**Background**

Builders of model cars and small robots steer wheels and move joints with a servo: a small closed drive that turns its output shaft to the angle commanded by a pulse signal. Shallow chassis have no height for the usual body, so they need a low-profile digital servo that keeps the standard mounting. A small precision gear and machining shop will make 5,000 a year.

**Goals**

- Stall torque of 16 kg cm (1.57 N m) at 7.4 V. The whole load may hang on a horn hole 10 mm from the shaft.
- 60 degrees in 0.08 s at 7.4 V, unloaded.
- Hold 0.25 N m without a time limit.
- 180 degrees of commanded travel, with at most 1 degree of free play at the output.
- Peak draw of 30 W.
- At most 75 g with its lead.
- Keep working in rain, splashes and dust.

**Constraints**

- The body drops into a frame opening of 41.5 x 21 mm. Four mounting holes on 49.5 x 10 mm take standard 4.2 mm rubber grommets.
- At most 18 mm may lie below the frame's mounting face, and the whole servo may be 32 mm high, output shaft included.
- The output axis stands on the long centre line, 10.7 mm from the middle of the hole pattern, toward the end where the lead leaves.
- Existing horns fit a 25-tooth spline, 5.9 mm across, and are held by an M3 screw. They need at least 3 mm of spline.
- Supply of 6.0 to 7.4 V and pulses of 500 to 2,500 microseconds arrive by one three-core lead with the standard servo plug, 2.54 mm pitch.
- The shop has no hob that cuts the 25-tooth spline, and its grinder can't enter bores as small as 2 mm.

## Design

**What 16 kg cm asks of a small shaft**

Sixteen kilograms at 10 mm is 157 N sideways on the spline as well as 1.57 N m of torque. The speed target is 125 rpm at the output. A 22,200 rpm motor therefore needs a ratio of 22,200 / 125, about 177:1. With 11.7 mN m at stall it offers 11.7 x 177 = 2.07 N m before losses, so the train must pass 76%, or about 93% per mesh over four meshes.

**A motor short enough to lie under the gears**

The wheels fill the plan of the body, so the motor has to stand below them. I choose one 15 mm across and 12 mm long. It reaches from 0.9 mm above the underside to 12.9 mm, and the mounting ears' lower face is at 16.3 mm. A 20 mm motor would push the floor 8 mm down, to 24.3 mm below the frame, where 18 is allowed.

The motor is brushed and coreless. With no iron in its rotor it doesn't cog, which helps small corrections. A brushless motor would have no brushes to wear, but it needs a third bridge leg and commutation on a board of only 17 x 20 mm. I accept the brush wear.

**Four stages on two pins**

Three equal stages would need 5.6:1 each. The output axis is about 10 mm from the end of the opening, so even a 9 mm wheel radius gives a last pinion of 1.6 mm pitch radius. That leaves almost nothing round a pin of 1 mm radius. Four stages work: 10:51, 12:52, 11:37 and 13:31, with modules of 0.3, 0.3, 0.4 and 0.5 mm.

The gears go back and forth between two 2 mm pins on the centre line. The second pin has to stand 0.45 mm from the motor's axis, right over the motor pinion. Moving it sideways fails: the inner half width is 9.2 mm and its wheel takes 7.95, so only 1.25 mm is free, while pinion and pin need 2.9 mm without any wall between them. Instead, a 7 mm boss bridges the motor pinion and carries the pin, and the second wheel is shaped like a hat that turns round the boss with 0.2 mm to spare.

**Teeth that get slower and stronger**

At stall the output mesh carries 1.57 / 0.00775 = 203 N. Working back with the losses gives about 94, 29 and 8 N. Face widths of 3, 1.7, 1.2 and 0.8 mm follow that order. The small pinions are shifted out by half a module to avoid undercut, and the wheels are shifted in by as much, which keeps the centres standard.

The three pinions on the pins, the third wheel and the output gear are 16MnCr5, case-hardened. The first two wheels and the motor pinion are 42CrMo4 as sold. Brass wheels would be easier to cut, but the second mesh has an estimated 1,270 MPa on its steel flanks. Against brass, which gives more, it would still be about 1,000 MPa, enough to dent it.

On the two pins, each pinion's teeth continue, ground lower, through a star-shaped hole in its wheel, so flanks carry the torque. Hard pinions press into the soft wheels. The third pair is hard on both sides, so it slides together with 0.02 mm of play and is bonded.

The long pin sees 203 and 94 N in the same direction. Taken as simply supported, it bends with 112 N x 4.1 mm, which is about 600 MPa at 2 mm diameter. It is hardened 100Cr6, ground, which yields only above 1,500 MPa.

**Holding the output**

Two ball bearings stand 11 mm apart, 6 x 13 x 3.5 mm above and 5 x 11 x 3 mm below the wheel. With the horn load at the tip of the spline, the upper one carries 157 x 17.6 / 11 plus 112 N from the teeth, about 360 N against a static rating of 440. The lower one carries about 200 N against 280. Plain bushes would stand the pressure, but their clearance and wear would add to the free play.

Shaft, wheel and spline are one piece. Metal injection moulding forms the spline that the shop can't hob. The wheel is then hobbed and the journals are ground. At the seal groove, 5.1 mm outside and 3 mm inside the thread, stall torque gives about 69 MPa of shear, and the horn load about 62 MPa of bending.

**A case that locates the gears and sheds water**

The case is 6061-T6 in three milled layers, the upper two anodised. In steel its estimated 28 g would become 81 g, over the whole limit. Plastic would hold the pressed pins less firmly and keep the motor's heat in. Die casting would still leave the bearing, motor and pin seats to be machined, and would need draft on lips as thin as 0.4 mm.

The ears, 2.3 mm thick, belong to the middle body, which also holds the motor, the pins and the lower bearing. Their forces go straight to the frame. The upper bearing and the upper ends of the pins load the top cover, though, and its four M2 screws must hold it by friction at the seam. Three shallow grooves run round the body and add only a few per cent of surface.

A lip at each seam guides an O-ring of 0.5 mm cord, squeezed to 0.4 mm. The case screws stand outside these rings. A third ring seals the shaft: its 0.6 mm cord lies in a 0.5 mm gap. A moulded rubber grommet closes the notch for the lead.

**Sensing, board and wires**

A potentiometer with a hollow shaft grips a flatted key under the output gear, so no gear play lies between output and sensor. A magnetic sensor wouldn't wear, but the potentiometer gives an absolute angle as a plain voltage. The board lies under it, beside the motor, with its parts facing the bottom cover and a polyester film on the cover's floor. No wire crosses a moving joint. The sensor's wires are looped, so the board can swing out for soldering.

**From the deck outwards**

Pins and lower bearing are pressed into the body. The motor enters from below and is screwed from above. The first, second, output and third gears drop in from above in that order, then the upper bearing, the seals and the top cover. From below follow sensor, grommet, board, seal and bottom cover. Calibration needs only the bottom cover off.

**Check against the brief**

- **Stall torque:** to be tested. It depends on 76% efficiency. By the sums above, bearings and pin carry the load, but the upper bearing has only a 1.2 margin for shocks, and is ordered with a static rating of at least 440 N, since ratings for this size differ between makes. It is also still to be shown that the top cover doesn't creep under its four screws, so their clamping force must be worked out against these loads. The second wheel isn't hardened, and the life of its flanks at 1,270 MPa must be calculated too.
- **Speed:** narrowly missed. The ratio gives 22,200 / 177 = 125 rpm, which leaves no margin for the drag of grease and shaft seal. Before release that drag must be measured and the ratio lowered by the share of speed it takes, so the train must then pass more than 76% to keep the stall torque. The model still has the 177:1 ratio.
- **Holding 0.25 N m:** 0.8 A gives a fifth of stall, 0.31 N m, and 0.8² x 1.85 ohm = 1.2 W of heat. The temperature is to be tested.
- **Travel:** the sensor covers 270 degrees, so 180 is available. The firmware is to keep the output within 90 degrees either side of the middle. It is still to be written, and there is no mechanical stop.
- **Free play:** the teeth give 0.38 degrees. With pins, bearings and hobbing errors I estimate 0.7 to 0.9, to be tested.
- **Power:** not shown. At stall, 7.4 V x 4 A = 29.6 W plus 0.1 W for the controller leaves only 0.3 W for the spread of motors. There and on a hard reversal it depends on the firmware, which is to chop the motor's current at the same 4 A and is still to be written. The tolerance of that limit must be settled with it.
- **Mass:** met. The pieces add up to about 63 g. The lead's three cores, about a metre in all, add some 4 g and the board's components some 1 g, so the specification is 68 g, which leaves 7 g. It must still be weighed.
- **Size:** met, with 16.3 mm of the allowed 18 below the frame and 29.1 of 32 mm overall. The body is 40.5 x 20.5 mm, the opening 41.5 x 21. The grommet's nose stands out 5 mm, so the servo goes in lead end first: from above the nose to the far lower edge is 41.2 mm, which passes a frame up to about 1 mm thick. A thicker one relies on the rubber bending, which is to be tested.
- **Mounting, horn and plug:** met, with 4.2 mm holes on 49.5 x 10 mm, the axis 10.7 mm from their middle and 3.3 mm of spline, where 3 is needed, below its end chamfer.
- **Supply and pulses:** open. The model has only a bare board; its circuit must be laid out and the firmware written, then both tried from 6.0 to 7.4 V.
- **Rain and dust:** to be tested.
- **5,000 a year:** not costed. The weak spot is handwork: three hardened 2 mm pinion bores per servo, 15,000 a year, must be lapped at the bench. Whether the shop has the hours is still to be worked out.

design.py (build123d, millimetres) builds the pieces and their assembly, and ends with product, the parts list, where each made piece names the folder of its shop programs. Its other words: bodies: what moves as one, the first standing still; joins: how the copies of a body hold; joints: a tree, each at 0 in the pose drawn; couples: gears, screws, belts and cables; cables: drawn only; order: each copy with the way it comes from, and how far; show: about six seconds of the product at work; stands: false if it is held, hung or bolted down; mounted: what a wall, door or bench holds; in_place: wound, tied or threaded where it sits; yearly: how many are made in a year; spec: the ratings, loads, sizes and flows of such a product; drives: what moves each axis; tools: tool points with their payload. Part 1 of 2:

FILE: design.py
"""Low-profile coreless digital servo, 16 kg cm: three-layer aluminium case, four spur stages, 25-tooth output."""

import math
from typing import NamedTuple

from build123d import *


# The servo's own frame: x across, y toward the lead, z along the shaft from the underside of the case.

# Case
WIDTH, LENGTH, HEIGHT = 20.5, 40.5, 25
CORNER_R = 2
LOW_SEAM, TOP_SEAM = 4.5, 18.6
EAR_SPAN, EAR_T, EAR_R = 54.5, 2.3, 2
MOUNT_X, MOUNT_Y, MOUNT_D, MOUNT_SLOT = 10, 49.5, 4.2, 3.2  # standard-size servo pattern, for grommets and eyelets
MOUNT_BLEND = 0.6
GROOVES, GROOVE_Z, GROOVE_PITCH, GROOVE_W = 3, 9.7, 2, 1
GROOVE_DEEP = 0.25
SCREW_X, SCREW_Y = 16, 36
POCKET_R, TOP_POCKET, LOW_POCKET = 2.25, 2.2, 1.5
CHAMFER, BEVEL_RUN, BEVEL_DROP = 0.75, 2, 0.9
BOSS_D, BOSS_H = 12, 0.4
EDGE_BREAK = 0.15
LEAD_IN, SMALL_LEAD_IN = 0.3, 0.2

# Screws
M2, M2_CORE, M2_FREE, M2_PITCH = 2, 1.6, 2.2, 0.4
M2_THREAD, M2_DRILLED = 4.6, 5.5
M16, M16_CORE, M16_FREE, M16_PITCH = 1.6, 1.25, 1.8, 0.35
M14, M14_FREE, M14_PITCH = 1.4, 1.6, 0.3
TOP_SCREW_L, LOW_SCREW_L, MOTOR_SCREW_L, POT_SCREW_L = 8, 6, 2, 3
DRILL_POINT = 140

# Case joints: a lip on the body enters each cover, and an O-ring lies round it in the cover's rebate
RIM_X, RIM_Y, RIM_CUT, RIM_R = 9.2, 19.25, 5.3, 3  # the covers' inner outline, an octagon that passes inside the screws
LIP_H, LIP_T, LIP_PLAY = 0.9, 0.6, 0.05  # the lip only guides the top cover on; the upper bearing and the pins locate it
REBATE_W, REBATE_H, CORD = 0.6, 0.4, 0.5
TRAY_X, TRAY_Y, TRAY_CUT, TRAY_STEP, FLOOR_T = 8.7, 18.7, 5.5, 3.4, 0.7
FILM_T, FILM_PLAY = 0.1, 0.2


class Gear(NamedTuple):
    """Involute spur teeth; backlash is this gear's share, and top is taken off the tips, in modules."""
    module: float
    teeth: int
    shift: float
    backlash: float
    top: float = 0

    @property
    def pitch_r(self):
        return self.module * self.teeth / 2

    @property
    def tip_r(self):
        return self.pitch_r + self.module * (1 + self.shift - self.top)

    @property
    def root_r(self):
        return self.pitch_r - self.module * (1.25 - self.shift)

    def half_tooth(self, r):
        """Half the angle that a tooth takes at radius r."""
        a = math.radians(PRESSURE_ANGLE)
        b = math.acos(min(1, self.pitch_r * math.cos(a) / r))
        thick = self.module * (math.pi / 2 + 2 * self.shift * math.tan(a)) - self.backlash
        return math.degrees(thick / 2 / self.pitch_r + math.tan(a) - a - math.tan(b) + b)


# Gear train: 10:51, 12:52, 11:37 and 13:31 give 177:1
# At stall the teeth carry 8, 29, 94 and 203 N. The second mesh, a hardened pinion on a 42CrMo4 wheel, has 380 and 280 MPa at its roots and 1270 on its flanks.
PRESSURE_ANGLE, SHIFT = 20, 0.5
# The fast meshes get the most backlash: the first bears 0.11 of error in its centres. With the play of pins and bearings the output has 0.7 degrees.
FAST_LASH, MIDDLE_LASH, SLOW_LASH = 0.04, 0.025, 0.015
MOTOR_PINION, FIRST_WHEEL = Gear(0.3, 10, SHIFT, FAST_LASH, 0.15), Gear(0.3, 51, -SHIFT, FAST_LASH)
FIRST_PINION, SECOND_WHEEL = Gear(0.3, 12, SHIFT, MIDDLE_LASH, 0.1), Gear(0.3, 52, -SHIFT, MIDDLE_LASH)
SECOND_PINION, THIRD_WHEEL = Gear(0.4, 11, SHIFT, SLOW_LASH, 0.1), Gear(0.4, 37, -SHIFT, SLOW_LASH, 0.1)
THIRD_PINION, OUTPUT_WHEEL = Gear(0.5, 13, SHIFT, SLOW_LASH, 0.1), Gear(0.5, 31, -SHIFT, SLOW_LASH)
FIRST_FACE, SECOND_FACE, THIRD_FACE, OUTPUT_FACE = 0.8, 1.2, 1.7, 3
FIRST_STUB, SECOND_STUB, THIRD_STUB = 3.9, 4.9, 7.1  # each pinion's teeth, ground down to this, go through a star-shaped hole in its wheel
FIRST_PILOT, SECOND_PILOT, THIRD_PILOT = 3.3, 4.1, 6.1
PRESS, BOND_PLAY = 0.025, 0.02  # on the diameter: interference of the pressed stubs (h6 in H7), and the gap for retaining compound
TOOTH_BREAK = 0.1
PIN_BORE, PIN_FIT, PIN_PLAY, LONG_PIN_L, SHORT_PIN_L = 2, 0.008, 0.012, 13, 8  # the feet are p5 in seats of 2 H7, which puts 220 MPa into the thin walls beside them
PRESSED_BORE = 2.01  # bore of the two pinions that are pressed into soft wheels, and give up to 0.01 there
HUB_D, HOLLOW_D, HUB_WEB = 10, 7.4, 1.4  # the second wheel's hat
BUSH_D, BUSH_L, BUSH_PROUD, BUSH_PILOT, BUSH_DRILLED = 3.5, 2.2, 0.15, 3.3, 2.6
BUSH_FIT, BUSH_BORE = 0.02, 2.03  # pressed in, the bore closes by 0.01 and leaves the pin 0.03 for the errors between cover and body

# Axes, all on the centre line
OUTPUT_Y = 10.7
MIDDLE_Y = OUTPUT_Y - OUTPUT_WHEEL.pitch_r - THIRD_PINION.pitch_r
SHORT_Y = MIDDLE_Y - THIRD_WHEEL.pitch_r - SECOND_PINION.pitch_r
MOTOR_Y = MIDDLE_Y - FIRST_WHEEL.pitch_r - MOTOR_PINION.pitch_r

# Levels of the train
DECK_Z, FIRST_Z = 12.8, 13.35
END_PLAY, OUTPUT_PLAY, WHEEL_GAP, OUTPUT_GAP = 0.05, 0.1, 0.2, 0.25
SECOND_Z = FIRST_Z + FIRST_FACE + WHEEL_GAP
THIRD_PINION_Z = SECOND_Z + SECOND_FACE + WHEEL_GAP
OUTPUT_Z = THIRD_PINION_Z
THIRD_Z = OUTPUT_Z + OUTPUT_FACE + OUTPUT_GAP
TRAIN_TOP = THIRD_Z + THIRD_FACE
CEILING_Z = TRAIN_TOP + END_PLAY + BUSH_PROUD
HUB_TOP = THIRD_Z - WHEEL_GAP
SECOND_PINION_Z = HUB_TOP - HUB_WEB - 0.1
PAD_TOP, BRIDGE_TOP = FIRST_Z - END_PLAY, SECOND_PINION_Z - END_PLAY
PIN_TOP = 23
LONG_FOOT, SHORT_FOOT = PIN_TOP - LONG_PIN_L, PIN_TOP - SHORT_PIN_L

# Deck
ROOM_R = 8.1  # it leaves 0.4 of the upper lip where the output wheel passes
WELL_Y = MIDDLE_Y - FIRST_WHEEL.tip_r - 0.15  # the first wheel runs in a well, just over the motor's face
PLATE_Z = 13.6  # top of the plate that the motor is screwed to
PAD_D = 3.2  # thrust pad under the first gear
BRIDGE_D, BRIDGE_BORE, BRIDGE_CEILING = 7, 4.3, 14.6  # the boss that carries the short pin over the motor pinion
PIN_PILOT, PIN_RUN_OUT = 1.6, 0.7
BAY_X, BAY_Y, BAY_R = 8.15, 2, 2.6

# Output gear
SPLINE_TEETH, SPLINE_D, SPLINE_ROOT_D = 25, 5.9, 5.2  # the 25T servo spline
SPLINE_Z, SHAFT_TOP = 25.6, 29.1
SPLINE_TIP, SPLINE_FOOT = 2.4, 12.4  # degrees that a tooth takes at its tip and at its foot
SPLINE_BREAK, SPLINE_DROP, HORN_SINK = 0.45, 0.2, 0.15  # the flat chamfer of the tooth ends, and the countersink
HORN_D, HORN_CORE = 3, 2.5  # M3 horn screw
HORN_THREAD, HORN_DRILLED = 5, 6.5
CORED_D, CORED_L = 2.2, 9.5  # the moulded hole goes on to the wheel, to keep the walls even
UPPER_SHOULDER_D, LOWER_SHOULDER_D, WHEEL_ROOT_R = 6.6, 6, 0.5
KEY_D, KEY_FLAT, KEY_Z, KEY_TOP, KEY_GRIP = 3, 1, 7.2, 9.8, 0.02  # the flatted end, ground so that the sensor's plastic shaft grips both its round and its flat without lash

# Bearings 618/6 and 618/5, 11 apart. At stall on a 10 mm horn they carry 360 and 200 N at most, against static ratings of 440 and 280 N
UPPER_BORE, UPPER_D, UPPER_W, UPPER_Z = 6, 13, 3.5, TRAIN_TOP + 2 * END_PLAY
LOWER_BORE, LOWER_D, LOWER_W, LOWER_Z = 5, 11, 3, 10
JOURNAL_PLAY, BEARING_FIT = 0.005, 0.01  # the shaft (g5) slides into both, so nothing is pressed through the balls; the seats are H7 above and N7 below
UPPER_JOURNAL_D, UPPER_SEAT_D = UPPER_BORE - JOURNAL_PLAY, UPPER_D + BEARING_FIT
LOWER_JOURNAL_D, LOWER_SEAT_D = LOWER_BORE - JOURNAL_PLAY, LOWER_D - BEARING_FIT
SEAT_TOP = UPPER_Z + UPPER_W + OUTPUT_PLAY
UPPER_RELIEF_D, LOWER_RELIEF_D, RELIEF_H = 10.5, 9, 0.1  # the floors of the seats touch the outer rings only

# The shaft's O-ring lies in a groove above the upper bearing, and the cover's bore squeezes it by 17%
SEAL_CORD, SEAL_ROOT_D, SEAL_Z, SEAL_W, SHAFT_HOLE_D = 0.6, 5.1, 24.55, 0.8, 6.1

# Motor
MOTOR_D, MOTOR_L, MOTOR_PLAY, MOTOR_PCD, MOTOR_Z = 15, 12, 0.02, 11, 12.9
MOTOR_SHAFT_D, MOTOR_FLAT, MOTOR_PINION_Z, MOTOR_PINION_L = 1.5, 0.6, 13.3, 1.1
MOTOR_PLATE, MOTOR_CAP, MOTOR_WALL, MAGNET_D, MAGNET_L = 1.7, 0.8, 0.6, 11.4, 7.2
CUP_D, CUP_T, CUP_GAP, COMMUTATOR_D = 13.4, 0.8, 0.2, 3
MOTOR_TAG_X, MOTOR_TAG_Y, MOTOR_TAG_Z = 5, 7, 1.5

# Potentiometer with a hollow shaft
POT_D, POT_H, POT_Z = 10, 2.4, 9.1
POT_BUSH_D, POT_BUSH_L, POT_PLAY, POT_SHAFT_D = 6, 0.6, 0.05, 4.2
POT_DISC_D, POT_DISC_T, POT_DISC_Z, POT_FLOAT = 7.6, 0.8, -1.6, 0.1
POT_SCREW_PITCH, POT_LUG_TURN, POT_LUG_T, POT_LUG_W = 14.2, 25, 0.5, 2.8
POT_TAG_PITCH, POT_TAG_Y, POT_TAG_Z = 2, 6.2, 7.3

# Board, parts facing the bottom cover; the wire pads in the servo's frame
BOARD_T, BOARD_PLAY, BOARD_Y, BOARD_R = 0.8, 0.1, -1.3, 1
LEAD_PAD_PITCH, LEAD_PAD_Y = 2, 13.4
MOTOR_PAD_X, MOTOR_PAD_Y = 6.9, 3.6
POT_PAD_X, POT_PAD_Y = 3.6, 3.4
LOOP_X, LOOP_Y, LOOP_Z = 4.2, 5.4, 5.8  # slack of the sensor's wires

# Grommet and lead
LEAD_Z, CORE_D = 6, 1.3
NOSE_L, NOSE_ROOT, NOSE_TIP, NOSE_R = 5, (7, 3.6), (5.8, 2.6), 0.5
NOTCH_W, NOTCH_H = 5.6, 3
FLANGE_W, FLANGE_H, FLANGE_T = 6.8, 3.6, 1
NECK_SQUEEZE, CORE_SQUEEZE, WEB_T = 0.3, 0.15, 0.5  # together they squeeze the rubber round the lead by 21%
MOTOR_WIRE_D, POT_WIRE_D = 0.9, 0.6
PLUG_W, PLUG_T, PLUG_L, PLUG_PITCH = 7.9, 2.6, 14, 2.54  # JR servo plug, for 0.64 mm square pins
SOCKET_W, SOCKET_L, PLUG_NOSE = 1.7, 11.5, 1
BAND_W, BAND_H, BAND_R, BAND_L, BAND_T = 9.6, 6.8, 3.2, 9, 0.15

# The lead's middle core from the grommet to the coil: x, y, z, and how far the ribbon has twisted
SPAN = [(-0.2, 27.3, 5.5, 0.05), (-0.6, 29.2, 3.9, 0.15), (-0.7, 30.8, 1.5, 0.22), (-0.4, 32.8, -2.2, 0.28), (0.1, 35, -7.7, 0.36), (0.1, 36.9, -13.6, 0.48),
        (0, 38.8, -21, 0.65), (-0.4, 40.9, -28.3, 0.8), (-0.6, 42.9, -34.4, 0.9), (0.3, 45.7, -40.7, 1), (1.5, 48.7, -45.7, 1)]
# The coil in its own plane, and where that lies
COIL = [(-5.7, -30), (-5.2, -20.5), (-4.4, -10), (-4.3, 0), (-5.1, 7.5), (-6.1, 14), (-6.2, 20), (-4.9, 24), (-1.9, 25.5), (1.3, 24), (3.4, 18), (3.7, 9),
        (3.3, 0), (3.3, -11.5), (4.3, -20), (4.8, -27), (3.8, -30.6), (1, -32), (-1.8, -30.2), (-3.1, -24.5), (-3.1, -17), (-2.9, -9), (-2.9, 0),
        (-3.7, 7.5), (-4.7, 14), (-4.8, 19.5), (-3.9, 22.8), (-1.8, 24), (0.5, 22.6), (2, 17.5), (2.3, 9), (1.9, 0), (1.7, -9), (2.4, -16), (3.2, -22),
        (3.3, -25.3), (2.6, -27), (0.9, -27.7), (-0.8, -27), (-1.5, -25.3), (-1.6, -19), (-1.1, -10.5)]
COIL_PLACE = Location((25.1, 67.3, -72.4), (-70, -20.5, -31.5))
PLUG_X, PLUG_Y, PLUG_DIP, BAND_X, BAND_Y = -0.6, 2, 2, -0.5, -9

EAR_Z = TOP_SEAM - EAR_T
LEAN = math.atan2(EAR_Z, (EAR_SPAN - LENGTH) / 2 + EDGE_BREAK)
POSE = Location((0, 0, (LENGTH / 2) * math.sin(LEAN) - EDGE_BREAK * math.cos(LEAN)), (math.degrees(LEAN), 0, 0))

UP = (Align.CENTER, Align.CENTER, Align.MIN)
DOWN = (Align.CENTER, Align.CENTER, Align.MAX)
SCREWS = [(i * SCREW_X / 2, j * SCREW_Y / 2) for j in (1, -1) for i in (-1, 1)]
MOTOR_SCREWS = [(i * MOTOR_PCD / 2, MOTOR_Y) for i in (-1, 1)]
POT_LUGS = [(i * POT_SCREW_PITCH / 2 * math.cos(math.radians(POT_LUG_TURN)), i * POT_SCREW_PITCH / 2 * math.sin(math.radians(POT_LUG_TURN))) for i in (-1, 1)]
POT_SCREWS = [(x, OUTPUT_Y + y) for x, y in POT_LUGS]
PINS = [(0, MIDDLE_Y), (0, SHORT_Y)]
WALL_Y = RIM_Y - LIP_T  # inner face of the end wall, behind the grommet


def level(z):
    return Plane.XY.offset(z)


def polar(r, degrees):
    return r * math.cos(math.radians(degrees)), r * math.sin(math.radians(degrees))


def point_height(d):
    return d / 2 / math.tan(math.radians(DRILL_POINT / 2))


def section(*points):
    """Half a section through the z axis, from (radius, z) points."""
    with BuildSketch(Plane.XZ) as sketch:
        Polygon(*points, align=None)
    return sketch.sketch


def octagon(grow=0.0, x=RIM_X, y=RIM_Y, cut=RIM_CUT):
    """The inner outline of a cover, grown all round."""
    x, y, cut = x + grow, y + grow, cut + grow * (2 - math.sqrt(2))
    with BuildSketch() as sketch:
        Rectangle(2 * x, 2 * y)
        chamfer(sketch.vertices(), cut)
        fillet(sketch.vertices(), RIM_R + grow)
    return sketch.sketch


def tray_outline(grow=0.0):
    return octagon(grow, TRAY_X, TRAY_Y, TRAY_CUT)


def ear_outline():
    with BuildSketch() as sketch:
        RectangleRounded(WIDTH, EAR_SPAN, EAR_R)
        with GridLocations(MOUNT_X, MOUNT_Y, 2, 2):
            Circle(MOUNT_D / 2, mode=Mode.SUBTRACT)
        with GridLocations(MOUNT_X, EAR_SPAN, 2, 2):
            Rectangle(MOUNT_SLOT, EAR_SPAN - MOUNT_Y, mode=Mode.SUBTRACT)
        fillet([v for v in sketch.vertices() if abs(v.X) < WIDTH / 2 - EAR_R and MOUNT_Y < 2 * abs(v.Y) < MOUNT_Y + MOUNT_D], MOUNT_BLEND)
    return sketch.sketch


def screw_pockets():
    """The four corner pockets, open to both sides."""
    with BuildSketch() as sketch:
        with GridLocations(SCREW_X + 2 * POCKET_R, SCREW_Y + 2 * POCKET_R, 2, 2):
            RectangleRounded(4 * POCKET_R, 4 * POCKET_R, POCKET_R)
    return sketch.sketch


def gear_room(end=SHORT_Y - ROOM_R):
    """From round the output wheel to y = end."""
    with BuildSketch() as sketch:
        SlotCenterPoint((0, (OUTPUT_Y + end + ROOM_R) / 2), (0, OUTPUT_Y), 2 * ROOM_R)
    return sketch.sketch


def bridge_outline():
    """The boss over the motor, cut back so that the first wheel drops past it."""
    with BuildSketch() as sketch:
        with Locations((0, SHORT_Y)):
            Circle(BRIDGE_D / 2)
        add(gear_room(WELL_Y), mode=Mode.SUBTRACT)
    return sketch.sketch


def bay_outline():
    """The sensor's bay; it leaves a ledge for the board on three sides."""
    diagonal = RIM_X + RIM_Y - RIM_CUT - LIP_T * math.sqrt(2)
    half = [(BAY_X, BAY_Y), (BAY_X, diagonal - BAY_X), (diagonal - WALL_Y, WALL_Y)]
    with BuildSketch() as sketch:
        Polygon(*half, *[(-x, y) for x, y in reversed(half)], align=None)
        fillet(sketch.vertices().group_by(Axis.Y)[0], BAY_R)
        fillet([v for v in sketch.vertices() if v.Y > OUTPUT_Y], RIM_R - LIP_T)
    return sketch.sketch


def board_outline():
    with BuildSketch() as sketch:
        add(octagon(-LIP_T - BOARD_PLAY))
        with Locations((0, BOARD_Y)):
            Rectangle(WIDTH, LENGTH, align=(Align.CENTER, Align.MAX), mode=Mode.SUBTRACT)
        fillet(sketch.vertices().group_by(Axis.Y)[0], BOARD_R)
    return sketch.sketch


def tapped_hole(d, core, thread, drilled, sink):
    """A blind tapped hole with its countersink and drill point, down from z = 0."""
    with BuildPart() as hole:
        revolve(section((0, 0), (d / 2 + sink, 0), (d / 2, -sink), (d / 2, -thread), (core / 2, -thread), (core / 2, -drilled), (0, -drilled - point_height(core))), Axis.Z)
    return hole.part


def make_middle_body():
    with BuildPart() as body:
        with BuildSketch(level(LOW_SEAM)):
            RectangleRounded(WIDTH, LENGTH, CORNER_R)
        extrude(amount=EAR_Z - LOW_SEAM)
        with BuildSketch(level(EAR_Z)):
            add(ear_outline())
        extrude(amount=EAR_T)
        # Cooling grooves
        with BuildSketch(*[level(GROOVE_Z + k * GROOVE_PITCH) for k in range(GROOVES)]):
            Rectangle(WIDTH + 2, LENGTH + 2)
            RectangleRounded(WIDTH - 2 * GROOVE_DEEP, LENGTH - 2 * GROOVE_DEEP, CORNER_R - GROOVE_DEEP, mode=Mode.SUBTRACT)
        extrude(amount=GROOVE_W / 2, both=True, mode=Mode.SUBTRACT)
        # Locating lips
        with BuildSketch(level(TOP_SEAM), level(LOW_SEAM - LIP_H)):
            add(octagon(-LIP_PLAY))
        extrude(amount=LIP_H)
        chamfer(body.edges().group_by(Axis.Z)[-1] + body.edges().group_by(Axis.Z)[0], EDGE_BREAK)
        with BuildSketch(level(LOW_SEAM)):
            add(octagon(-LIP_T))
        extrude(amount=-LIP_H, mode=Mode.SUBTRACT)
        # Gear room over the motor's plate and the deck, with the thrust pad and the bridge
        for outline, z in ((gear_room(), PLATE_Z), (gear_room(WELL_Y), DECK_Z)):
            with BuildSketch(level(z)):
                add(outline)
            extrude(amount=TOP_SEAM + LIP_H - z, mode=Mode.SUBTRACT)
        with Locations((0, MIDDLE_Y, DECK_Z)):
            Cylinder(PAD_D / 2, PAD_TOP - DECK_Z, align=UP)
        with BuildSketch(level(PLATE_Z)):
            add(bridge_outline())
        extrude(amount=BRIDGE_TOP - PLATE_Z)
        # Reamed seats for the gear pins, which stop on the step to the drilled pilot
        for (x, y), top, foot, pilot_end in zip(PINS, (PAD_TOP, BRIDGE_TOP), (LONG_FOOT, SHORT_FOOT), (LONG_FOOT - PIN_RUN_OUT, MOTOR_Z)):
            r = PIN_BORE / 2
            seat = section((0, top), (r + EDGE_BREAK, top), (r, top - EDGE_BREAK), (r, foot), (PIN_PILOT / 2, foot), (PIN_PILOT / 2, pilot_end), (0, pilot_end - point_height(PIN_PILOT)))
            revolve(seat.moved(Pos(x, y)), Axis((x, y, 0), (0, 0, 1)), mode=Mode.SUBTRACT)
        # Motor bore, the room of its pinion and its screw holes
        bore_r = (MOTOR_D + MOTOR_PLAY) / 2
        bore = section((0, LOW_SEAM), (bore_r + LEAD_IN, LOW_SEAM), (bore_r, LOW_SEAM + LEAD_IN), (bore_r, MOTOR_Z), (BRIDGE_BORE / 2, MOTOR_Z), (BRIDGE_BORE / 2, BRIDGE_CEILING), (0, BRIDGE_CEILING))
        revolve(bore.moved(Pos(0, MOTOR_Y)), Axis((0, MOTOR_Y, 0), (0, 0, 1)), mode=Mode.SUBTRACT)
        with BuildSketch(level(MOTOR_Z)):
            with Locations(*MOTOR_SCREWS):
                Circle(M14_FREE / 2)
        extrude(amount=PLATE_Z - MOTOR_Z, mode=Mode.SUBTRACT)
        # Sensor bay, the sensor's pilot, the lower bearing's seat and M1.6 holes
        with BuildSketch(level(LOW_SEAM)):
            add(bay_outline())
        extrude(amount=POT_Z - LOW_SEAM, mode=Mode.SUBTRACT)
        pilot_r, seat_r, relief_z = (POT_BUSH_D + POT_PLAY) / 2, LOWER_SEAT_D / 2, LOWER_Z - RELIEF_H
        seat = section((0, POT_Z), (pilot_r + SMALL_LEAD_IN, POT_Z), (pilot_r, POT_Z + SMALL_LEAD_IN), (pilot_r, relief_z), (LOWER_RELIEF_D / 2, relief_z), (LOWER_RELIEF_D / 2, LOWER_Z),
                       (seat_r, LOWER_Z), (seat_r, DECK_Z - LEAD_IN), (seat_r + LEAD_IN, DECK_Z), (0, DECK_Z))
        revolve(seat.moved(Pos(0, OUTPUT_Y)), Axis((0, OUTPUT_Y, 0), (0, 0, 1)), mode=Mode.SUBTRACT)
        with BuildSketch(level(POT_Z)):
            with Locations(*POT_SCREWS):
                Circle(M16 / 2)
        extrude(amount=DECK_Z - POT_Z, mode=Mode.SUBTRACT)
        # Notch for the grommet, whose tongue carries the lower lip across it
        with Locations((0, LENGTH / 2, LOW_SEAM)):
            Box(NOTCH_W, 2 * (LENGTH / 2 - WALL_Y + FLANGE_T), NOTCH_H, align=UP, mode=Mode.SUBTRACT)
            Box(NOTCH_W, 2 * (LENGTH / 2 - WALL_Y + FLANGE_T), LIP_H, align=DOWN, mode=Mode.SUBTRACT)
        # M2 holes for both covers
        with Locations(level(TOP_SEAM), Plane((0, 0, LOW_SEAM), x_dir=(1, 0, 0), z_dir=(0, 0, -1))):
            with Locations(*SCREWS):
                add(tapped_hole(M2, M2_CORE, M2_THREAD, M2_DRILLED, 0.1), mode=Mode.SUBTRACT)
    return body.part


def make_top_cover():
    with BuildPart() as cover:
        with BuildSketch(level(TOP_SEAM)):
            RectangleRounded(WIDTH, LENGTH, CORNER_R)
        extrude(amount=HEIGHT - TOP_SEAM)
        # Chamfers on the sides and the lead's end, and a flatter bevel at the far end
        with BuildSketch(Plane.XZ):
            Polygon((WIDTH / 2, HEIGHT - CHAMFER), (WIDTH / 2, HEIGHT), (WIDTH / 2 - CHAMFER, HEIGHT), align=None)
            mirror(about=Plane.YZ)
        extrude(amount=LENGTH / 2, both=True, mode=Mode.SUBTRACT)
        with BuildSketch(Plane.YZ):
            Polygon((LENGTH / 2, HEIGHT - CHAMFER), (LENGTH / 2, HEIGHT), (LENGTH / 2 - CHAMFER, HEIGHT), align=None)
            Polygon((-LENGTH / 2, HEIGHT - BEVEL_DROP), (-LENGTH / 2 + BEVEL_RUN, HEIGHT), (-LENGTH / 2, HEIGHT), align=None)
        extrude(amount=WIDTH / 2, both=True, mode=Mode.SUBTRACT)
        with Locations((0, OUTPUT_Y, HEIGHT)):
            Cylinder(BOSS_D / 2, BOSS_H, align=UP)
        with BuildSketch(level(HEIGHT)):
            add(screw_pockets())
        extrude(amount=-TOP_POCKET, mode=Mode.SUBTRACT)
        with Locations(*SCREWS):
            Hole(M2_FREE / 2, HEIGHT)
        # Gear cavity and the seal's rebate
        with BuildSketch(level(TOP_SEAM)):
            add(octagon())
        extrude(amount=CEILING_Z - TOP_SEAM, mode=Mode.SUBTRACT)
        with BuildSketch(level(TOP_SEAM)):
            add(octagon(REBATE_W))
        extrude(amount=REBATE_H, mode=Mode.SUBTRACT)
        # Bearing seat, relief for the inner ring, and the bore that the shaft seal runs in
        relief_top, r, hole_r = SEAT_TOP + RELIEF_H, UPPER_SEAT_D / 2, SHAFT_HOLE_D / 2
        seat = section((0, CEILING_Z), (r + LEAD_IN, CEILING_Z), (r, CEILING_Z + LEAD_IN), (r, SEAT_TOP), (UPPER_RELIEF_D / 2, SEAT_TOP), (UPPER_RELIEF_D / 2, relief_top),
                       (hole_r + SMALL_LEAD_IN, relief_top), (hole_r, relief_top + SMALL_LEAD_IN), (hole_r, HEIGHT + BOSS_H), (0, HEIGHT + BOSS_H))
        revolve(seat.moved(Pos(0, OUTPUT_Y)), Axis((0, OUTPUT_Y, 0), (0, 0, 1)), mode=Mode.SUBTRACT)
        # Reamed seats for the pin bushes
        bush_top = CEILING_Z - BUSH_PROUD + BUSH_L
        seat = section((0, CEILING_Z), (BUSH_D / 2 + LEAD_IN, CEILING_Z), (BUSH_D / 2, CEILING_Z + LEAD_IN), (BUSH_D / 2, bush_top), (BUSH_PILOT / 2, bush_top),
                       (BUSH_PILOT / 2, CEILING_Z + BUSH_DRILLED), (0, CEILING_Z + BUSH_DRILLED))
        for x, y in PINS:
            revolve(seat.moved(Pos(x, y)), Axis((x, y, 0), (0, 0, 1)), mode=Mode.SUBTRACT)
    return cover.part


def make_bottom_cover():
    with BuildPart() as cover:
        with BuildSketch():
            RectangleRounded(WIDTH, LENGTH, CORNER_R)
        extrude(amount=LOW_SEAM)
        chamfer(cover.edges().group_by(Axis.Z)[0], EDGE_BREAK)
        extrude(screw_pockets(), LOW_POCKET, mode=Mode.SUBTRACT)
        with Locations(*SCREWS):
            Hole(M2_FREE / 2, LOW_SEAM)
        # Tray, the seat of the body's lip and the seal's rebate
        for outline, z in ((tray_outline(), FLOOR_T), (octagon(), TRAY_STEP), (octagon(REBATE_W), LOW_SEAM - REBATE_H)):
            with BuildSketch(level(z)):
                add(outline)
            extrude(amount=LOW_SEAM - z, mode=Mode.SUBTRACT)
    return cover.part


def tooth_gaps(gear):
    """All the gaps of a gear, with round roots; a tooth stands on +x."""
    pitch = 360 / gear.teeth
    foot, tip = gear.root_r + gear.module / 4, gear.tip_r + 0.02
    start = max(foot, gear.pitch_r * math.cos(math.radians(PRESSURE_ANGLE)))
    near = [polar(r, gear.half_tooth(r)) for r in (foot, start, (3 * start + 2 * tip) / 5, tip)]
    far = [polar(r, pitch - gear.half_tooth(r)) for r in (foot, start, (3 * start + 2 * tip) / 5, tip)]
    with BuildSketch() as gap:
        with BuildLine():
            ThreePointArc(near[0], polar(gear.root_r, pitch / 2), far[0])
            for flank in (near, far):
                if start > foot:
                    Line(flank[0], flank[1])
                ThreePointArc(*flank[1:])
            Polyline(near[-1], polar(tip + gear.module, pitch / 2), far[-1])
        make_face()
    with BuildSketch() as gaps:
        with PolarLocations(0, gear.teeth):
            add(gap.sketch)
    return gaps.sketch


def star(gear, stub_d, pilot_d, play):
    """Corners of the broached hole that takes a pinion's stub: the tips centre it and the flanks carry the torque. A negative play is a press on the tips."""
    inner, outer = pilot_d / 2, (stub_d + play) / 2
    flank = [(r, gear.half_tooth(r) + math.degrees(max(play, 0) / 2 / r)) for r in (inner, (inner + outer) / 2, outer)]
    tooth = [(r, -a) for r, a in flank] + [(outer, 0)] + flank[::-1]
    return [polar(r, a + k * 360 / gear.teeth) for k in range(gear.teeth) for r, a in tooth]


def star_hole(gear, stub_d, pilot_d, play):
    with BuildSketch() as sketch:
        Polygon(*star(gear, stub_d, pilot_d, play), align=None)
        Circle(pilot_d / 2 + 0.001)
    return sketch.sketch


def countersink(d, z):
    return section((0, z), (d / 2, z), (0, z - d / 2))


def pinion(gear, length, stub_d, stub_l, bore_d):
    """A pinion that runs on a gear pin, with its stub from z = 0."""
    bore, stub, c = bore_d / 2, stub_d / 2, TOOTH_BREAK
    with BuildPart() as part:
        revolve(section((bore + c, 0), (stub - LEAD_IN, 0), (stub, LEAD_IN), (stub, stub_l), (gear.tip_r, stub_l), (gear.tip_r, length - c), (gear.tip_r - c, length), (bore, length), (bore, c)), Axis.Z)
        extrude(tooth_gaps(gear), length, mode=Mode.SUBTRACT)
    return part.part


def flat_wheel(gear, face, hole, mouth_d):
    """The hole's mouth, on top, is countersunk."""
    with BuildPart() as part:
        Cylinder(gear.tip_r, face, align=UP)
        chamfer(part.edges().filter_by(GeomType.CIRCLE), TOOTH_BREAK)
        extrude(tooth_gaps(gear), face, mode=Mode.SUBTRACT)
        extrude(hole, face, mode=Mode.SUBTRACT)
        revolve(countersink(mouth_d, face), Axis.Z, mode=Mode.SUBTRACT)
    return part.part


FIRST_PINION_L = THIRD_PINION_Z - END_PLAY - FIRST_Z
SECOND_PINION_L = TRAIN_TOP - SECOND_PINION_Z
THIRD_PINION_L = TRAIN_TOP - THIRD_PINION_Z
HUB_H = HUB_TOP - SECOND_Z
FIRST_MOUTH, SECOND_MOUTH, THIRD_MOUTH = FIRST_PILOT + 2 * SMALL_LEAD_IN, SECOND_PILOT + 2 * LEAD_IN, THIRD_PILOT + 2 * LEAD_IN
MOTOR_MOUTH = MOTOR_SHAFT_D + 2 * EDGE_BREAK


def make_first_pinion():
    return pinion(FIRST_PINION, FIRST_PINION_L, FIRST_STUB, FIRST_FACE, PRESSED_BORE)


def make_second_pinion():
    return pinion(SECOND_PINION, SECOND_PINION_L, SECOND_STUB, HUB_TOP - SECOND_PINION_Z, PRESSED_BORE)


def make_third_pinion():
    return pinion(THIRD_PINION, THIRD_PINION_L, THIRD_STUB, THIRD_FACE, PIN_BORE)


def make_first_wheel():
    return flat_wheel(FIRST_WHEEL, FIRST_FACE, star_hole(FIRST_PINION, FIRST_STUB, FIRST_PILOT, -PRESS), FIRST_MOUTH)


def make_third_wheel():
    """Wheel and pinion are both hard, so they slide together and retaining compound fills the play."""
    return flat_wheel(THIRD_WHEEL, THIRD_FACE, star_hole(THIRD_PINION, THIRD_STUB, THIRD_PILOT, BOND_PLAY), THIRD_MOUTH)


def make_second_wheel():
    tip, hub, hollow, c = SECOND_WHEEL.tip_r, HUB_D / 2, HOLLOW_D / 2, TOOTH_BREAK
    with BuildPart() as wheel:
        revolve(section((hollow, 0), (tip - c, 0), (tip, c), (tip, SECOND_FACE - c), (tip - c, SECOND_FACE), (hub, SECOND_FACE), (hub, HUB_H - LEAD_IN), (hub - LEAD_IN, HUB_H),
                        (0, HUB_H), (0, HUB_H - HUB_WEB), (hollow, HUB_H - HUB_WEB)), Axis.Z)
        extrude(tooth_gaps(SECOND_WHEEL), SECOND_FACE, mode=Mode.SUBTRACT)
        extrude(star_hole(SECOND_PINION, SECOND_STUB, SECOND_PILOT, -PRESS), HUB_H, mode=Mode.SUBTRACT)
        revolve(countersink(SECOND_MOUTH, HUB_H), Axis.Z, mode=Mode.SUBTRACT)
    return wheel.part


def flatted(d, flat):
    """A circle with a flat on +x, so far from its centre."""
    with BuildSketch() as sketch:
        Circle(d / 2)
        with Locations((flat, 0)):
            Rectangle(d, d, align=(Align.MIN, Align.CENTER), mode=Mode.SUBTRACT)
    return sketch.sketch


def make_motor_pinion():
    """It slides on to the end of the shaft's flat and is bonded, so no force goes through the rotor."""
    return flat_wheel(MOTOR_PINION, MOTOR_PINION_L, flatted(MOTOR_SHAFT_D + BOND_PLAY, MOTOR_FLAT + BOND_PLAY / 2), MOTOR_MOUTH)


def spline_gaps():
    pitch, tip, root = 360 / SPLINE_TEETH, SPLINE_D / 2, SPLINE_ROOT_D / 2
    with BuildSketch(level(SPLINE_Z)) as sketch:
        with PolarLocations(0, SPLINE_TEETH):
            Polygon(polar(root, pitch - SPLINE_FOOT / 2), polar(root, SPLINE_FOOT / 2), polar(tip + 0.01, SPLINE_TIP / 2), polar(tip + 0.3, pitch / 2), polar(tip + 0.01, pitch - SPLINE_TIP / 2), align=None)
    return sketch.sketch


def output_blank():
    """Key, journals, wheel and spline, before teeth, seal groove and thread."""
    tip, wheel_top, c = OUTPUT_WHEEL.tip_r, OUTPUT_Z + OUTPUT_FACE, TOOTH_BREAK
    key, lower, upper, spline, shoulder_z = KEY_D / 2, LOWER_JOURNAL_D / 2, UPPER_JOURNAL_D / 2, SPLINE_D / 2, LOWER_Z + LOWER_W
    with BuildPart() as gear:
        revolve(section((0, KEY_Z), (key - LEAD_IN, KEY_Z), (key, KEY_Z + LEAD_IN), (key, LOWER_Z), (lower - LEAD_IN, LOWER_Z), (lower, LOWER_Z + LEAD_IN), (lower, shoulder_z),
                        (LOWER_SHOULDER_D / 2, shoulder_z), (LOWER_SHOULDER_D / 2, OUTPUT_Z), (tip - c, OUTPUT_Z), (tip, OUTPUT_Z + c), (tip, wheel_top - c), (tip - c, wheel_top),
                        (UPPER_SHOULDER_D / 2, wheel_top), (UPPER_SHOULDER_D / 2, UPPER_Z), (upper, UPPER_Z), (upper, SEAL_Z - SMALL_LEAD_IN), (spline, SEAL_Z),
                        (spline, SHAFT_TOP - SPLINE_DROP), (spline - SPLINE_BREAK, SHAFT_TOP), (0, SHAFT_TOP)), Axis.Z)
        fillet([e for e in gear.edges().filter_by(GeomType.CIRCLE).filter_by_position(Axis.Z, OUTPUT_Z, wheel_top) if e.radius < OUTPUT_WHEEL.root_r], WHEEL_ROOT_R)
        extrude(spline_gaps(), SHAFT_TOP - SPLINE_Z, dir=(0, 0, 1), mode=Mode.SUBTRACT)
        with Locations((0, 0, SHAFT_TOP)):
            Cylinder(CORED_D / 2, CORED_L, align=DOWN, mode=Mode.SUBTRACT)
        with Locations((KEY_FLAT + KEY_GRIP, 0, KEY_Z)):
            Box(KEY_D, KEY_D, KEY_TOP - KEY_Z, align=(Align.MIN, Align.CENTER, Align.MIN), mode=Mode.SUBTRACT)
    return gear.part


def make_output_gear():
    with BuildPart() as gear:
        add(output_blank())
        extrude(tooth_gaps(OUTPUT_WHEEL).moved(Pos(0, 0, OUTPUT_Z)), OUTPUT_FACE, mode=Mode.SUBTRACT)
        revolve(section((SEAL_ROOT_D / 2, SEAL_Z), (UPPER_BORE, SEAL_Z), (UPPER_BORE, SEAL_Z + SEAL_W), (SEAL_ROOT_D / 2, SEAL_Z + SEAL_W)), Axis.Z, mode=Mode.SUBTRACT)
        with Locations((0, 0, SHAFT_TOP)):
            add(tapped_hole(HORN_D, HORN_CORE, HORN_THREAD, HORN_DRILLED, HORN_SINK), mode=Mode.SUBTRACT)
    return gear.part


LONG_FOOT_L, SHORT_FOOT_L = PAD_TOP - LONG_FOOT - EDGE_BREAK, BRIDGE_TOP - SHORT_FOOT - EDGE_BREAK


def gear_pin(length, foot_l):
    """The foot is pushed into its seat; the gears run on the rest."""
    foot, journal = (PIN_BORE + PIN_FIT) / 2, (PIN_BORE - PIN_PLAY) / 2
    with BuildPart() as pin:
        revolve(section((0, 0), (foot - LEAD_IN / 2, 0), (foot, LEAD_IN), (foot, foot_l), (journal, foot_l), (journal, length - LEAD_IN), (journal - LEAD_IN, length), (0, length)), Axis.Z)
    return pin.part


def make_long_pin():
    return gear_pin(LONG_PIN_L, LONG_FOOT_L)


def make_short_pin():
    return gear_pin(SHORT_PIN_L, SHORT_FOOT_L)


def make_pin_bush():
    """The pin enters at z = 0; the far end goes first into its seat."""
    bore, r, c = BUSH_BORE / 2, (BUSH_D + BUSH_FIT) / 2, EDGE_BREAK
    with BuildPart() as bush:
        revolve(section((bore + LEAD_IN, 0), (r, 0), (r, BUSH_L - c), (r - c / 2, BUSH_L), (bore, BUSH_L), (bore, LEAD_IN)), Axis.Z)
    return bush.part


def grommet_body():
    """The grommet without its passage: nose, neck, tongue and inner flange; the lead's axis is y, from the outer face of the wall."""
    wall = LENGTH / 2 - WALL_Y
    with BuildPart() as grommet:
        for size, y in ((NOSE_ROOT, 0), (NOSE_TIP, NOSE_L)):
            with BuildSketch(Plane.XZ.offset(-y)):
                RectangleRounded(*size, NOSE_R)
        loft()
        Box(NOTCH_W + NECK_SQUEEZE, wall, NOTCH_H + NECK_SQUEEZE, align=(Align.CENTER, Align.MAX, Align.CENTER))
        # The tongue is the seal's inner wall in the gap of the lip, and stands on the bottom cover's step
        with Locations((0, -wall, TRAY_STEP - NECK_SQUEEZE / 2 - LEAD_Z)):
            Box(NOTCH_W + NECK_SQUEEZE, LIP_T - LIP_PLAY, LEAD_Z - TRAY_STEP, align=(Align.CENTER, Align.MIN, Align.MIN))
        with BuildSketch(level(LOW_SEAM - LEAD_Z)) as flange:
            with Locations((0, -wall)):
                Rectangle(FLANGE_W, FLANGE_T, align=(Align.CENTER, Align.MAX))
            chamfer(flange.vertices().group_by(Axis.Y)[-1], LEAD_IN)
        extrude(amount=FLANGE_H)
    return grommet.part


def ribbon_outline():
    """The passage follows the three cores into the valleys between them."""
    with BuildSketch(Plane.XZ) as sketch:
        with GridLocations(CORE_D, 0, 3, 1):
            Circle((CORE_D - CORE_SQUEEZE) / 2)
        Rectangle(2 * CORE_D, WEB_T)
    return sketch.sketch


def make_grommet():
    with BuildPart() as grommet:
        add(grommet_body())
        extrude(ribbon_outline(), 2 * NOSE_L, both=True, mode=Mode.SUBTRACT)
    return grommet.part


def make_control_board():
    with BuildPart() as board:
        extrude(board_outline(), BOARD_T)
    return board.part


def make_insulator():
    with BuildPart() as film:
        extrude(tray_outline(-FILM_PLAY), FILM_T)
    return film.part


# Bought parts

def make_motor_can():
    """Steel can with its inner magnet and brush cap; the front face lies on z = 0."""
    r, shaft, inner = MOTOR_D / 2, MOTOR_SHAFT_D / 2 + 0.01, MOTOR_D / 2 - MOTOR_WALL
    magnet_end, cap = -MOTOR_PLATE - MAGNET_L, MOTOR_CAP - MOTOR_L
    with BuildPart() as can:
        revolve(section((shaft, 0.3), (1.8, 0.3), (1.8, 0), (r - 0.3, 0), (r, -0.3), (r, -MOTOR_L), (0, -MOTOR_L), (0, cap), (inner, cap), (inner, -MOTOR_PLATE),
                        (MAGNET_D / 2, -MOTOR_PLATE), (MAGNET_D / 2, magnet_end), (shaft, magnet_end)), Axis.Z)
        with GridLocations(MOTOR_PCD, 0, 2, 1):
            Cylinder(M14 / 2, MOTOR_PLATE + CUP_GAP, align=DOWN, mode=Mode.SUBTRACT)
        with Locations(*[(i * MOTOR_TAG_X, MOTOR_TAG_Y, MOTOR_TAG_Z - MOTOR_Z) for i in (-1, 1)]):
            Box(1.2, 2, 0.3, align=(Align.CENTER, Align.MAX, Align.MAX))  # solder tags
    return can.part


def make_motor_rotor():
    """Shaft, commutator and self-supporting copper cup."""
    shaft, cup = MOTOR_SHAFT_D / 2, CUP_D / 2
    disc, end, tip = -MOTOR_PLATE - MAGNET_L - CUP_GAP, MOTOR_CAP - MOTOR_L + END_PLAY, MOTOR_PINION_Z + MOTOR_PINION_L - MOTOR_Z
    with BuildPart() as rotor:
        revolve(section((0, tip), (shaft - 0.1, tip), (shaft, tip - 0.1), (shaft, disc), (cup - CUP_T, disc), (cup - CUP_T, -MOTOR_PLATE - CUP_GAP), (cup, -MOTOR_PLATE - CUP_GAP), (cup, disc - CUP_T),
                        (COMMUTATOR_D / 2, disc - CUP_T), (COMMUTATOR_D / 2, end + CUP_GAP), (shaft, end + CUP_GAP), (shaft, end), (0, end)), Axis.Z)
        with Locations((MOTOR_FLAT, 0, MOTOR_PINION_Z + EDGE_BREAK - MOTOR_Z)):
            Box(1, 2, MOTOR_PINION_L, align=(Align.MIN, Align.CENTER, Align.MIN), mode=Mode.SUBTRACT)
    return rotor.part


def make_sensor_body():
    """Potentiometer with a pilot bush, a two-hole bracket and three tags; the bracket's face lies on z = 0."""
    with BuildPart() as body:
        Cylinder(POT_D / 2, POT_H, align=DOWN)
        Cylinder(POT_BUSH_D / 2, POT_BUSH_L, align=UP)
        chamfer(body.edges().group_by(Axis.Z)[-1] + body.edges().group_by(Axis.Z)[0], SMALL_LEAD_IN)
        with BuildSketch():
            SlotCenterToCenter(POT_SCREW_PITCH, POT_LUG_W, rotation=POT_LUG_TURN)
            with Locations(*POT_LUGS):
                Circle(M16_FREE / 2, mode=Mode.SUBTRACT)
        extrude(amount=-POT_LUG_T)
        with Locations((0, -POT_TAG_Y, POT_TAG_Z - POT_Z)):
            with GridLocations(POT_TAG_PITCH, 0, 3, 1):
                Box(0.8, 2, 0.2, align=(Align.CENTER, Align.MIN, Align.MIN))
        Hole((POT_SHAFT_D + POT_FLOAT) / 2, POT_H)
        with Locations((0, 0, POT_DISC_Z - POT_FLOAT)):
            Cylinder(POT_DISC_D / 2 + POT_FLOAT, POT_DISC_T + 2 * POT_FLOAT, align=UP, mode=Mode.SUBTRACT)
    return body.part


def make_sensor_shaft():
    """Wiper disc and hollow shaft, with a flatted hole for the output gear's key."""
    with BuildPart() as shaft:
        with Locations((0, 0, POT_FLOAT - POT_H)):
            Cylinder(POT_SHAFT_D / 2, POT_H + POT_BUSH_L - POT_FLOAT, align=UP)
        with Locations((0, 0, POT_DISC_Z)):
            Cylinder(POT_DISC_D / 2, POT_DISC_T, align=UP)
        extrude(flatted(KEY_D - KEY_GRIP, KEY_FLAT), POT_H, both=True, mode=Mode.SUBTRACT)
        revolve(countersink(KEY_D + 2 * SMALL_LEAD_IN, POT_BUSH_L), Axis.Z, mode=Mode.SUBTRACT)
    return shaft.part


def inner_ring(bore, d, width):
    land = bore / 2 + (d - bore) / 8
    with BuildPart() as ring:
        revolve(section((bore / 2, 0.1), (bore / 2 + 0.1, 0), (land, 0), (land, width), (bore / 2 + 0.1, width), (bore / 2, width - 0.1)), Axis.Z)
    return ring.part


def outer_ring(bore, d, width):
    near, land = bore / 2 + (d - bore) / 8 + 0.02, d / 2 - (d - bore) / 8
    with BuildPart() as ring:
        revolve(section((near, 0.2), (land, 0.2), (land, 0), (d / 2 - 0.1, 0), (d / 2, 0.1), (d / 2, width - 0.1), (d / 2 - 0.1, width), (land, width), (land, width - 0.2), (near, width - 0.2)), Axis.Z)
    return ring.part


def make_upper_inner_ring():
    return inner_ring(UPPER_BORE, UPPER_D, UPPER_W)


def make_upper_outer_ring():
    return outer_ring(UPPER_BORE, UPPER_D, UPPER_W)


def make_lower_inner_ring():
    return inner_ring(LOWER_BORE, LOWER_D, LOWER_W)


def make_lower_outer_ring():
    return outer_ring(LOWER_BORE, LOWER_D, LOWER_W)


def screw(d, length, head_d, head_h, crown, socket=None):
    """A screw with a hexagon socket, or else a cross recess."""
    with BuildPart() as part:
        Cylinder(head_d / 2, head_h, align=UP)
        fillet(part.edges().sort_by(Axis.Z)[-1], crown)
        Cylinder(d / 2, length, align=DOWN)
        chamfer(part.edges().sort_by(Axis.Z)[0], 0.12 * d)
        with BuildSketch(level(head_h)):
            if socket:
                RegularPolygon(socket / 2, 6, major_radius=False)
            else:
                Rectangle(d, d / 4)
                Rectangle(d / 4, d)
        extrude(amount=-0.55 * head_h, mode=Mode.SUBTRACT)
        if socket:
            revolve(section((0, head_h), (0.65 * socket, head_h), (0, head_h - 0.65 * socket)), Axis.Z, mode=Mode.SUBTRACT)
    return part.part


def make_top_screw():
    return screw(M2, TOP_SCREW_L, 3.3, 1.8, 0.3, socket=1.5)


def make_bottom_screw():
    return screw(M2, LOW_SCREW_L, 3.5, 1.3, 0.3)


def make_motor_screw():
    return screw(M14, MOTOR_SCREW_L, 2.5, 0.5, 0.2)


def make_sensor_screw():
    return screw(M16, POT_SCREW_L, 2.8, 0.8, 0.3)


def make_shaft_seal():
    with BuildPart() as ring:
        Torus((SEAL_ROOT_D + SHAFT_HOLE_D) / 4, SEAL_CORD / 2)
    return ring.part


def make_case_seal():
    """An O-ring as it lies, stretched round the lip."""
    path = octagon(CORD / 2 - LIP_PLAY + 0.02).wire()
    with BuildPart() as ring:
        with BuildSketch(Plane(path @ 0, z_dir=path % 0)):
            Circle(CORD / 2)
        sweep(path=path)
    return ring.part


def make_plug_housing():
    """The wires enter at z = 0."""
    with BuildPart() as plug:
        with BuildSketch() as outline:
            Rectangle(PLUG_W, PLUG_T)
            chamfer(outline.vertices().group_by(Axis.Y)[0], 0.5)  # these key the plug
        extrude(amount=PLUG_L)
        with GridLocations(PLUG_PITCH, 0, 3, 1):
            Box(SOCKET_W, SOCKET_W, PLUG_L - PLUG_NOSE, align=UP, mode=Mode.SUBTRACT)
            Box(1, 1, PLUG_L, align=UP, mode=Mode.SUBTRACT)
            with Locations((0, PLUG_T / 2, 0.6 * PLUG_L)):
                Box(1.2, PLUG_T, 2.5, mode=Mode.SUBTRACT)  # latch windows
    return plug.part


def make_plug_socket():
    with BuildPart() as socket:
        Box(SOCKET_W, SOCKET_W, SOCKET_L, align=UP)
        Cylinder(CORE_D / 2 + 0.05, 4, align=UP, mode=Mode.SUBTRACT)
        with Locations((0, 0, SOCKET_L)):
            Box(0.7, 0.7, 6, align=DOWN, mode=Mode.SUBTRACT)
    return socket.part


def make_lead_band():
    with BuildPart() as band:
        with BuildSketch():
            RectangleRounded(BAND_W + 2 * BAND_T, BAND_H + 2 * BAND_T, BAND_R + BAND_T)
            RectangleRounded(BAND_W, BAND_H, BAND_R, mode=Mode.SUBTRACT)
        extrude(amount=BAND_L)
    return band.part


# Placing

def meshed(turn, gear, mate, toward):
    """How far mate is turned, which lies in direction toward from gear."""
    return (toward + 180 + 180 / mate.teeth - (turn - toward) * gear.teeth / mate.teeth) % 360


THIRD_TURN = meshed(0, OUTPUT_WHEEL, THIRD_PINION, -90)
SECOND_TURN = meshed(THIRD_TURN, THIRD_WHEEL, SECOND_PINION, -90)
FIRST_TURN = meshed(SECOND_TURN, SECOND_WHEEL, FIRST_PINION, 90)
MOTOR_TURN = meshed(FIRST_TURN, FIRST_WHEEL, MOTOR_PINION, -90)
PLUG_PLACE = COIL_PLACE * Pos(PLUG_X, PLUG_Y) * Rot(-PLUG_DIP, 0, 0) * Location(Plane((0, 0, 0), x_dir=(0, 0, -1), z_dir=(0, 1, 0)))

BAND_PLACE = COIL_PLACE * Location(Plane((BAND_X, BAND_Y, 0), x_dir=(1, 0, 0), z_dir=(0, 1, 0)))
SOCKET_Z = PLUG_L - PLUG_NOSE - SOCKET_L


def place(x=0.0, y=0.0, z=0.0, turn=0.0, flipped=False):
    return POSE * Pos(x, y, z) * Rot(0, 0, turn) * Rot(0, 180 * flipped, 0)


def spot(x, y, z, frame=Location()):
    return list((POSE * frame * Pos(x, y, z)).position)


def way(x, y, z, frame=Location()):
    return list(Vector(spot(x, y, z, frame)) - Vector(spot(0, 0, 0, frame)))


def lead_core(k):
    """Core k (-1, 0 or 1) from its pad through the grommet and the coil into the plug."""
    flat, upright = Vector(way(1, 0, 0)), Vector(way(0, 0, -1, COIL_PLACE))
    middle = [Vector(spot(0, LENGTH / 2 + NOSE_L, LEAD_Z)), *(Vector(spot(*row[:3])) for row in SPAN), Vector(spot(*COIL[0], 0, COIL_PLACE))]
    span = []
    for row, before, here, after in zip(SPAN, middle, middle[1:], middle[2:]):
        along, across = (after - before).normalized(), flat * (1 - row[3]) + upright * row[3]
        span.append(["case", list(here + (across - along * across.dot(along)).normalized() * k * CORE_D)])
    return [["case", spot(k * LEAD_PAD_PITCH, LEAD_PAD_Y, LOW_SEAM + CORE_D / 2), way(0, 1, 0)],
            ["case", spot(k * CORE_D, WALL_Y - FLANGE_T, LEAD_Z), way(0, 1, 0)],
            ["case", spot(k * CORE_D, LENGTH / 2 + NOSE_L, LEAD_Z), way(0, 1, 0)],
            *span,
            *(["case", spot(x, y, -k * CORE_D, COIL_PLACE)] for x, y in COIL),
            ["case", spot(k * PLUG_PITCH, 0, 0, PLUG_PLACE), way(0, 0, 1, PLUG_PLACE)],
            ["case", spot(k * PLUG_PITCH, 0, SOCKET_Z + 4, PLUG_PLACE), way(0, 0, 1, PLUG_PLACE)]]


def motor_wire(side):
    return [["case", spot(side * MOTOR_TAG_X, MOTOR_Y + MOTOR_TAG_Y - 0.5, MOTOR_TAG_Z + MOTOR_WIRE_D / 2), way(0, 1, 0)],
            ["case", spot(side * MOTOR_PAD_X, MOTOR_PAD_Y, LOW_SEAM - BOARD_T - MOTOR_WIRE_D / 2), way(0, 1, 0)]]


def sensor_wire(k):
    """From its tag to its pad round a loop, which lets the board swing out for soldering."""
    x, y, z = k * POT_TAG_PITCH, OUTPUT_Y - POT_TAG_Y + 0.5, POT_TAG_Z - POT_WIRE_D / 2
    far, pad = x - LOOP_X, POT_PAD_X - x
    points = [((x, y, z), (0, -1, 0)), ((x - LOOP_X / 2, BAY_Y + 0.7, (z + LOOP_Z) / 2), (-LOOP_X, 0, LOOP_Z - z)), ((far, LOOP_Y, LOOP_Z), (0, 1, 0)),
              (((far + pad) / 2, LOOP_Y + (pad - far) / 2, LOOP_Z), (1, 0, 0)), ((pad, LOOP_Y, (LOOP_Z + LOW_SEAM + POT_WIRE_D / 2) / 2), (0, -3, -1)),
              ((pad, POT_PAD_Y - 0.5, LOW_SEAM + POT_WIRE_D / 2), (0, -1, 0))]
    return [["case", spot(*point), way(*Vector(heading).normalized())] for point, heading in points]


if __name__ == "__main__":
    top_screw, bottom_screw, motor_screw, sensor_screw = make_top_screw(), make_bottom_screw(), make_motor_screw(), make_sensor_screw()
    pin_bush, case_seal, plug_socket = make_pin_bush(), make_case_seal(), make_plug_socket()
    assembly = Compound(children=[
        place() * make_middle_body(),  # Middle body-1
        place() * make_top_cover(),  # Top cover-1
        place() * make_bottom_cover(),  # Bottom cover-1
        *[place(x, y, HEIGHT - TOP_POCKET) * top_screw for x, y in SCREWS],  # Top screw
        *[place(x, y, LOW_POCKET, flipped=True) * bottom_screw for x, y in SCREWS],  # Bottom screw
        *[place(z=z) * case_seal for z in (TOP_SEAM + REBATE_H / 2, LOW_SEAM - REBATE_H / 2)],  # Case seal
        place(0, OUTPUT_Y) * make_output_gear(),  # Output gear-1
        place(0, OUTPUT_Y, UPPER_Z) * make_upper_inner_ring(),  # Upper inner ring-1
        place(0, OUTPUT_Y, UPPER_Z) * make_upper_outer_ring(),  # Upper outer ring-1
        place(0, OUTPUT_Y, LOWER_Z) * make_lower_inner_ring(),  # Lower inner ring-1
        place(0, OUTPUT_Y, LOWER_Z) * make_lower_outer_ring(),  # Lower outer ring-1
        place(0, OUTPUT_Y, SEAL_Z + SEAL_W / 2) * make_shaft_seal(),  # Shaft seal-1
        place(0, MIDDLE_Y, LONG_FOOT) * make_long_pin(),  # Long pin-1
        place(0, SHORT_Y, SHORT_FOOT) * make_short_pin(),  # Short pin-1
        *[place(x, y, CEILING_Z - BUSH_PROUD) * pin_bush for x, y in PINS],  # Pin bush
        place(0, MIDDLE_Y, TRAIN_TOP, THIRD_TURN + 180, flipped=True) * make_third_pinion(),  # Third pinion-1
        place(0, MIDDLE_Y, TRAIN_TOP, THIRD_TURN + 180, flipped=True) * make_third_wheel(),  # Third wheel-1
        place(0, SHORT_Y, SECOND_PINION_Z, SECOND_TURN) * make_second_pinion(),  # Second pinion-1
        place(0, SHORT_Y, SECOND_Z, SECOND_TURN) * make_second_wheel(),  # Second wheel-1
        place(0, MIDDLE_Y, FIRST_Z, FIRST_TURN) * make_first_pinion(),  # First pinion-1
        place(0, MIDDLE_Y, FIRST_Z, FIRST_TURN) * make_first_wheel(),  # First wheel-1
        place(0, MOTOR_Y, MOTOR_PINION_Z + MOTOR_PINION_L, MOTOR_TURN + 180, flipped=True) * make_motor_pinion(),  # Motor pinion-1
        place(0, MOTOR_Y, MOTOR_Z, MOTOR_TURN) * make_motor_rotor(),  # Motor rotor-1
        place(0, MOTOR_Y, MOTOR_Z) * make_motor_can(),  # Motor can-1
        *[place(x, y, PLATE_Z) * motor_screw for x, y in MOTOR_SCREWS],  # Motor screw
        place(0, OUTPUT_Y, POT_Z) * make_sensor_body(),  # Sensor body-1
        place(0, OUTPUT_Y, POT_Z) * make_sensor_shaft(),  # Sensor shaft-1
        *[place(x, y, POT_Z - POT_LUG_T, flipped=True) * sensor_screw for x, y in POT_SCREWS],  # Sensor screw
        place(z=LOW_SEAM, flipped=True) * make_control_board(),  # Control board-1
        place(z=FLOOR_T) * make_insulator(),  # Insulator-1
        place(0, LENGTH / 2, LEAD_Z) * make_grommet(),  # Grommet-1
        POSE * PLUG_PLACE * make_plug_housing(),  # Plug housing-1
        *[POSE * PLUG_PLACE * Pos(k * PLUG_PITCH, 0, SOCKET_Z) * plug_socket for k in (-1, 0, 1)],  # Plug socket
        POSE * BAND_PLACE * make_lead_band(),  # Lead band-1
    ])

# Gears, pins and seals are greased at assembly.
ABOVE, BELOW = way(0, 0, 1), way(0, 0, -1)
MOTOR = "coreless DC motor 15 x 12, shaft 1.5, 7.4 V, 22200 rpm, stall 11.7 mN m at 4 A"
SENSOR = "servo potentiometer 10 mm, hollow shaft for a flatted 3 mm key, 5k linear over 270 degrees, without end stops"
UPPER_BEARING, LOWER_BEARING = "open ball bearing 618/6, 6 x 13 x 3.5, static rating at least 440 N", "open ball bearing 618/5, 5 x 11 x 3"
PLUG = "JR servo plug, 3 ways at 2.54 mm, with crimp sockets"
ALUMINIUM, GEAR_STEEL, TOUGH_STEEL, BRASS = "aluminium 6061-T6", "case-hardening steel 16MnCr5", "alloy steel 42CrMo4", "brass C360"
PIN_STEEL, RED = "bearing steel 100Cr6", "#e8303c anodised aluminium"


def bought_screw(kind, d, pitch, length):
    return {"bought": f"{kind} M{d} x {length}, with locking patch", "material": "stainless steel 304", "finish": "stainless steel",
            "threads": [{"male": True, "d": d, "pitch": pitch, "from": [0, 0, 0], "to": [0, 0, -length]}]}


def copies(name, count):
    return [f"{name}-{k + 1}" for k in range(count)]


def put(names, side, travel):
    return {"put": names, "from": side, "travel": travel}


product = {
    "name": "Low-profile coreless digital servo",
    "yearly": 5000,
    "pieces": {
        "Middle body": {"folder": "middle_body", "material": ALUMINIUM, "finish": RED},
        "Top cover": {"folder": "top_cover", "material": ALUMINIUM, "finish": RED},
        "Bottom cover": {"folder": "bottom_cover", "material": ALUMINIUM, "finish": "aluminium"},
        "Output gear": {"folder": "output_gear", "material": GEAR_STEEL, "finish": "nickel"},
        "Third pinion": {"folder": "third_pinion", "material": GEAR_STEEL, "finish": "steel"},
        "Third wheel": {"folder": "third_wheel", "material": GEAR_STEEL, "finish": "steel"},
        "Second pinion": {"folder": "second_pinion", "material": GEAR_STEEL, "finish": "steel"},
        "Second wheel": {"folder": "second_wheel", "material": TOUGH_STEEL, "finish": "steel"},
        "First pinion": {"folder": "first_pinion", "material": GEAR_STEEL, "finish": "steel"},
        "First wheel": {"folder": "first_wheel", "material": TOUGH_STEEL, "finish": "steel"},
        "Motor pinion": {"folder": "motor_pinion", "material": TOUGH_STEEL, "finish": "steel"},
        "Long pin": {"folder": "long_pin", "material": PIN_STEEL, "finish": "ground steel"},
        "Short pin": {"folder": "short_pin", "material": PIN_STEEL, "finish": "ground steel"},
        "Pin bush": {"folder": "pin_bush", "material": BRASS, "finish": "brass"},
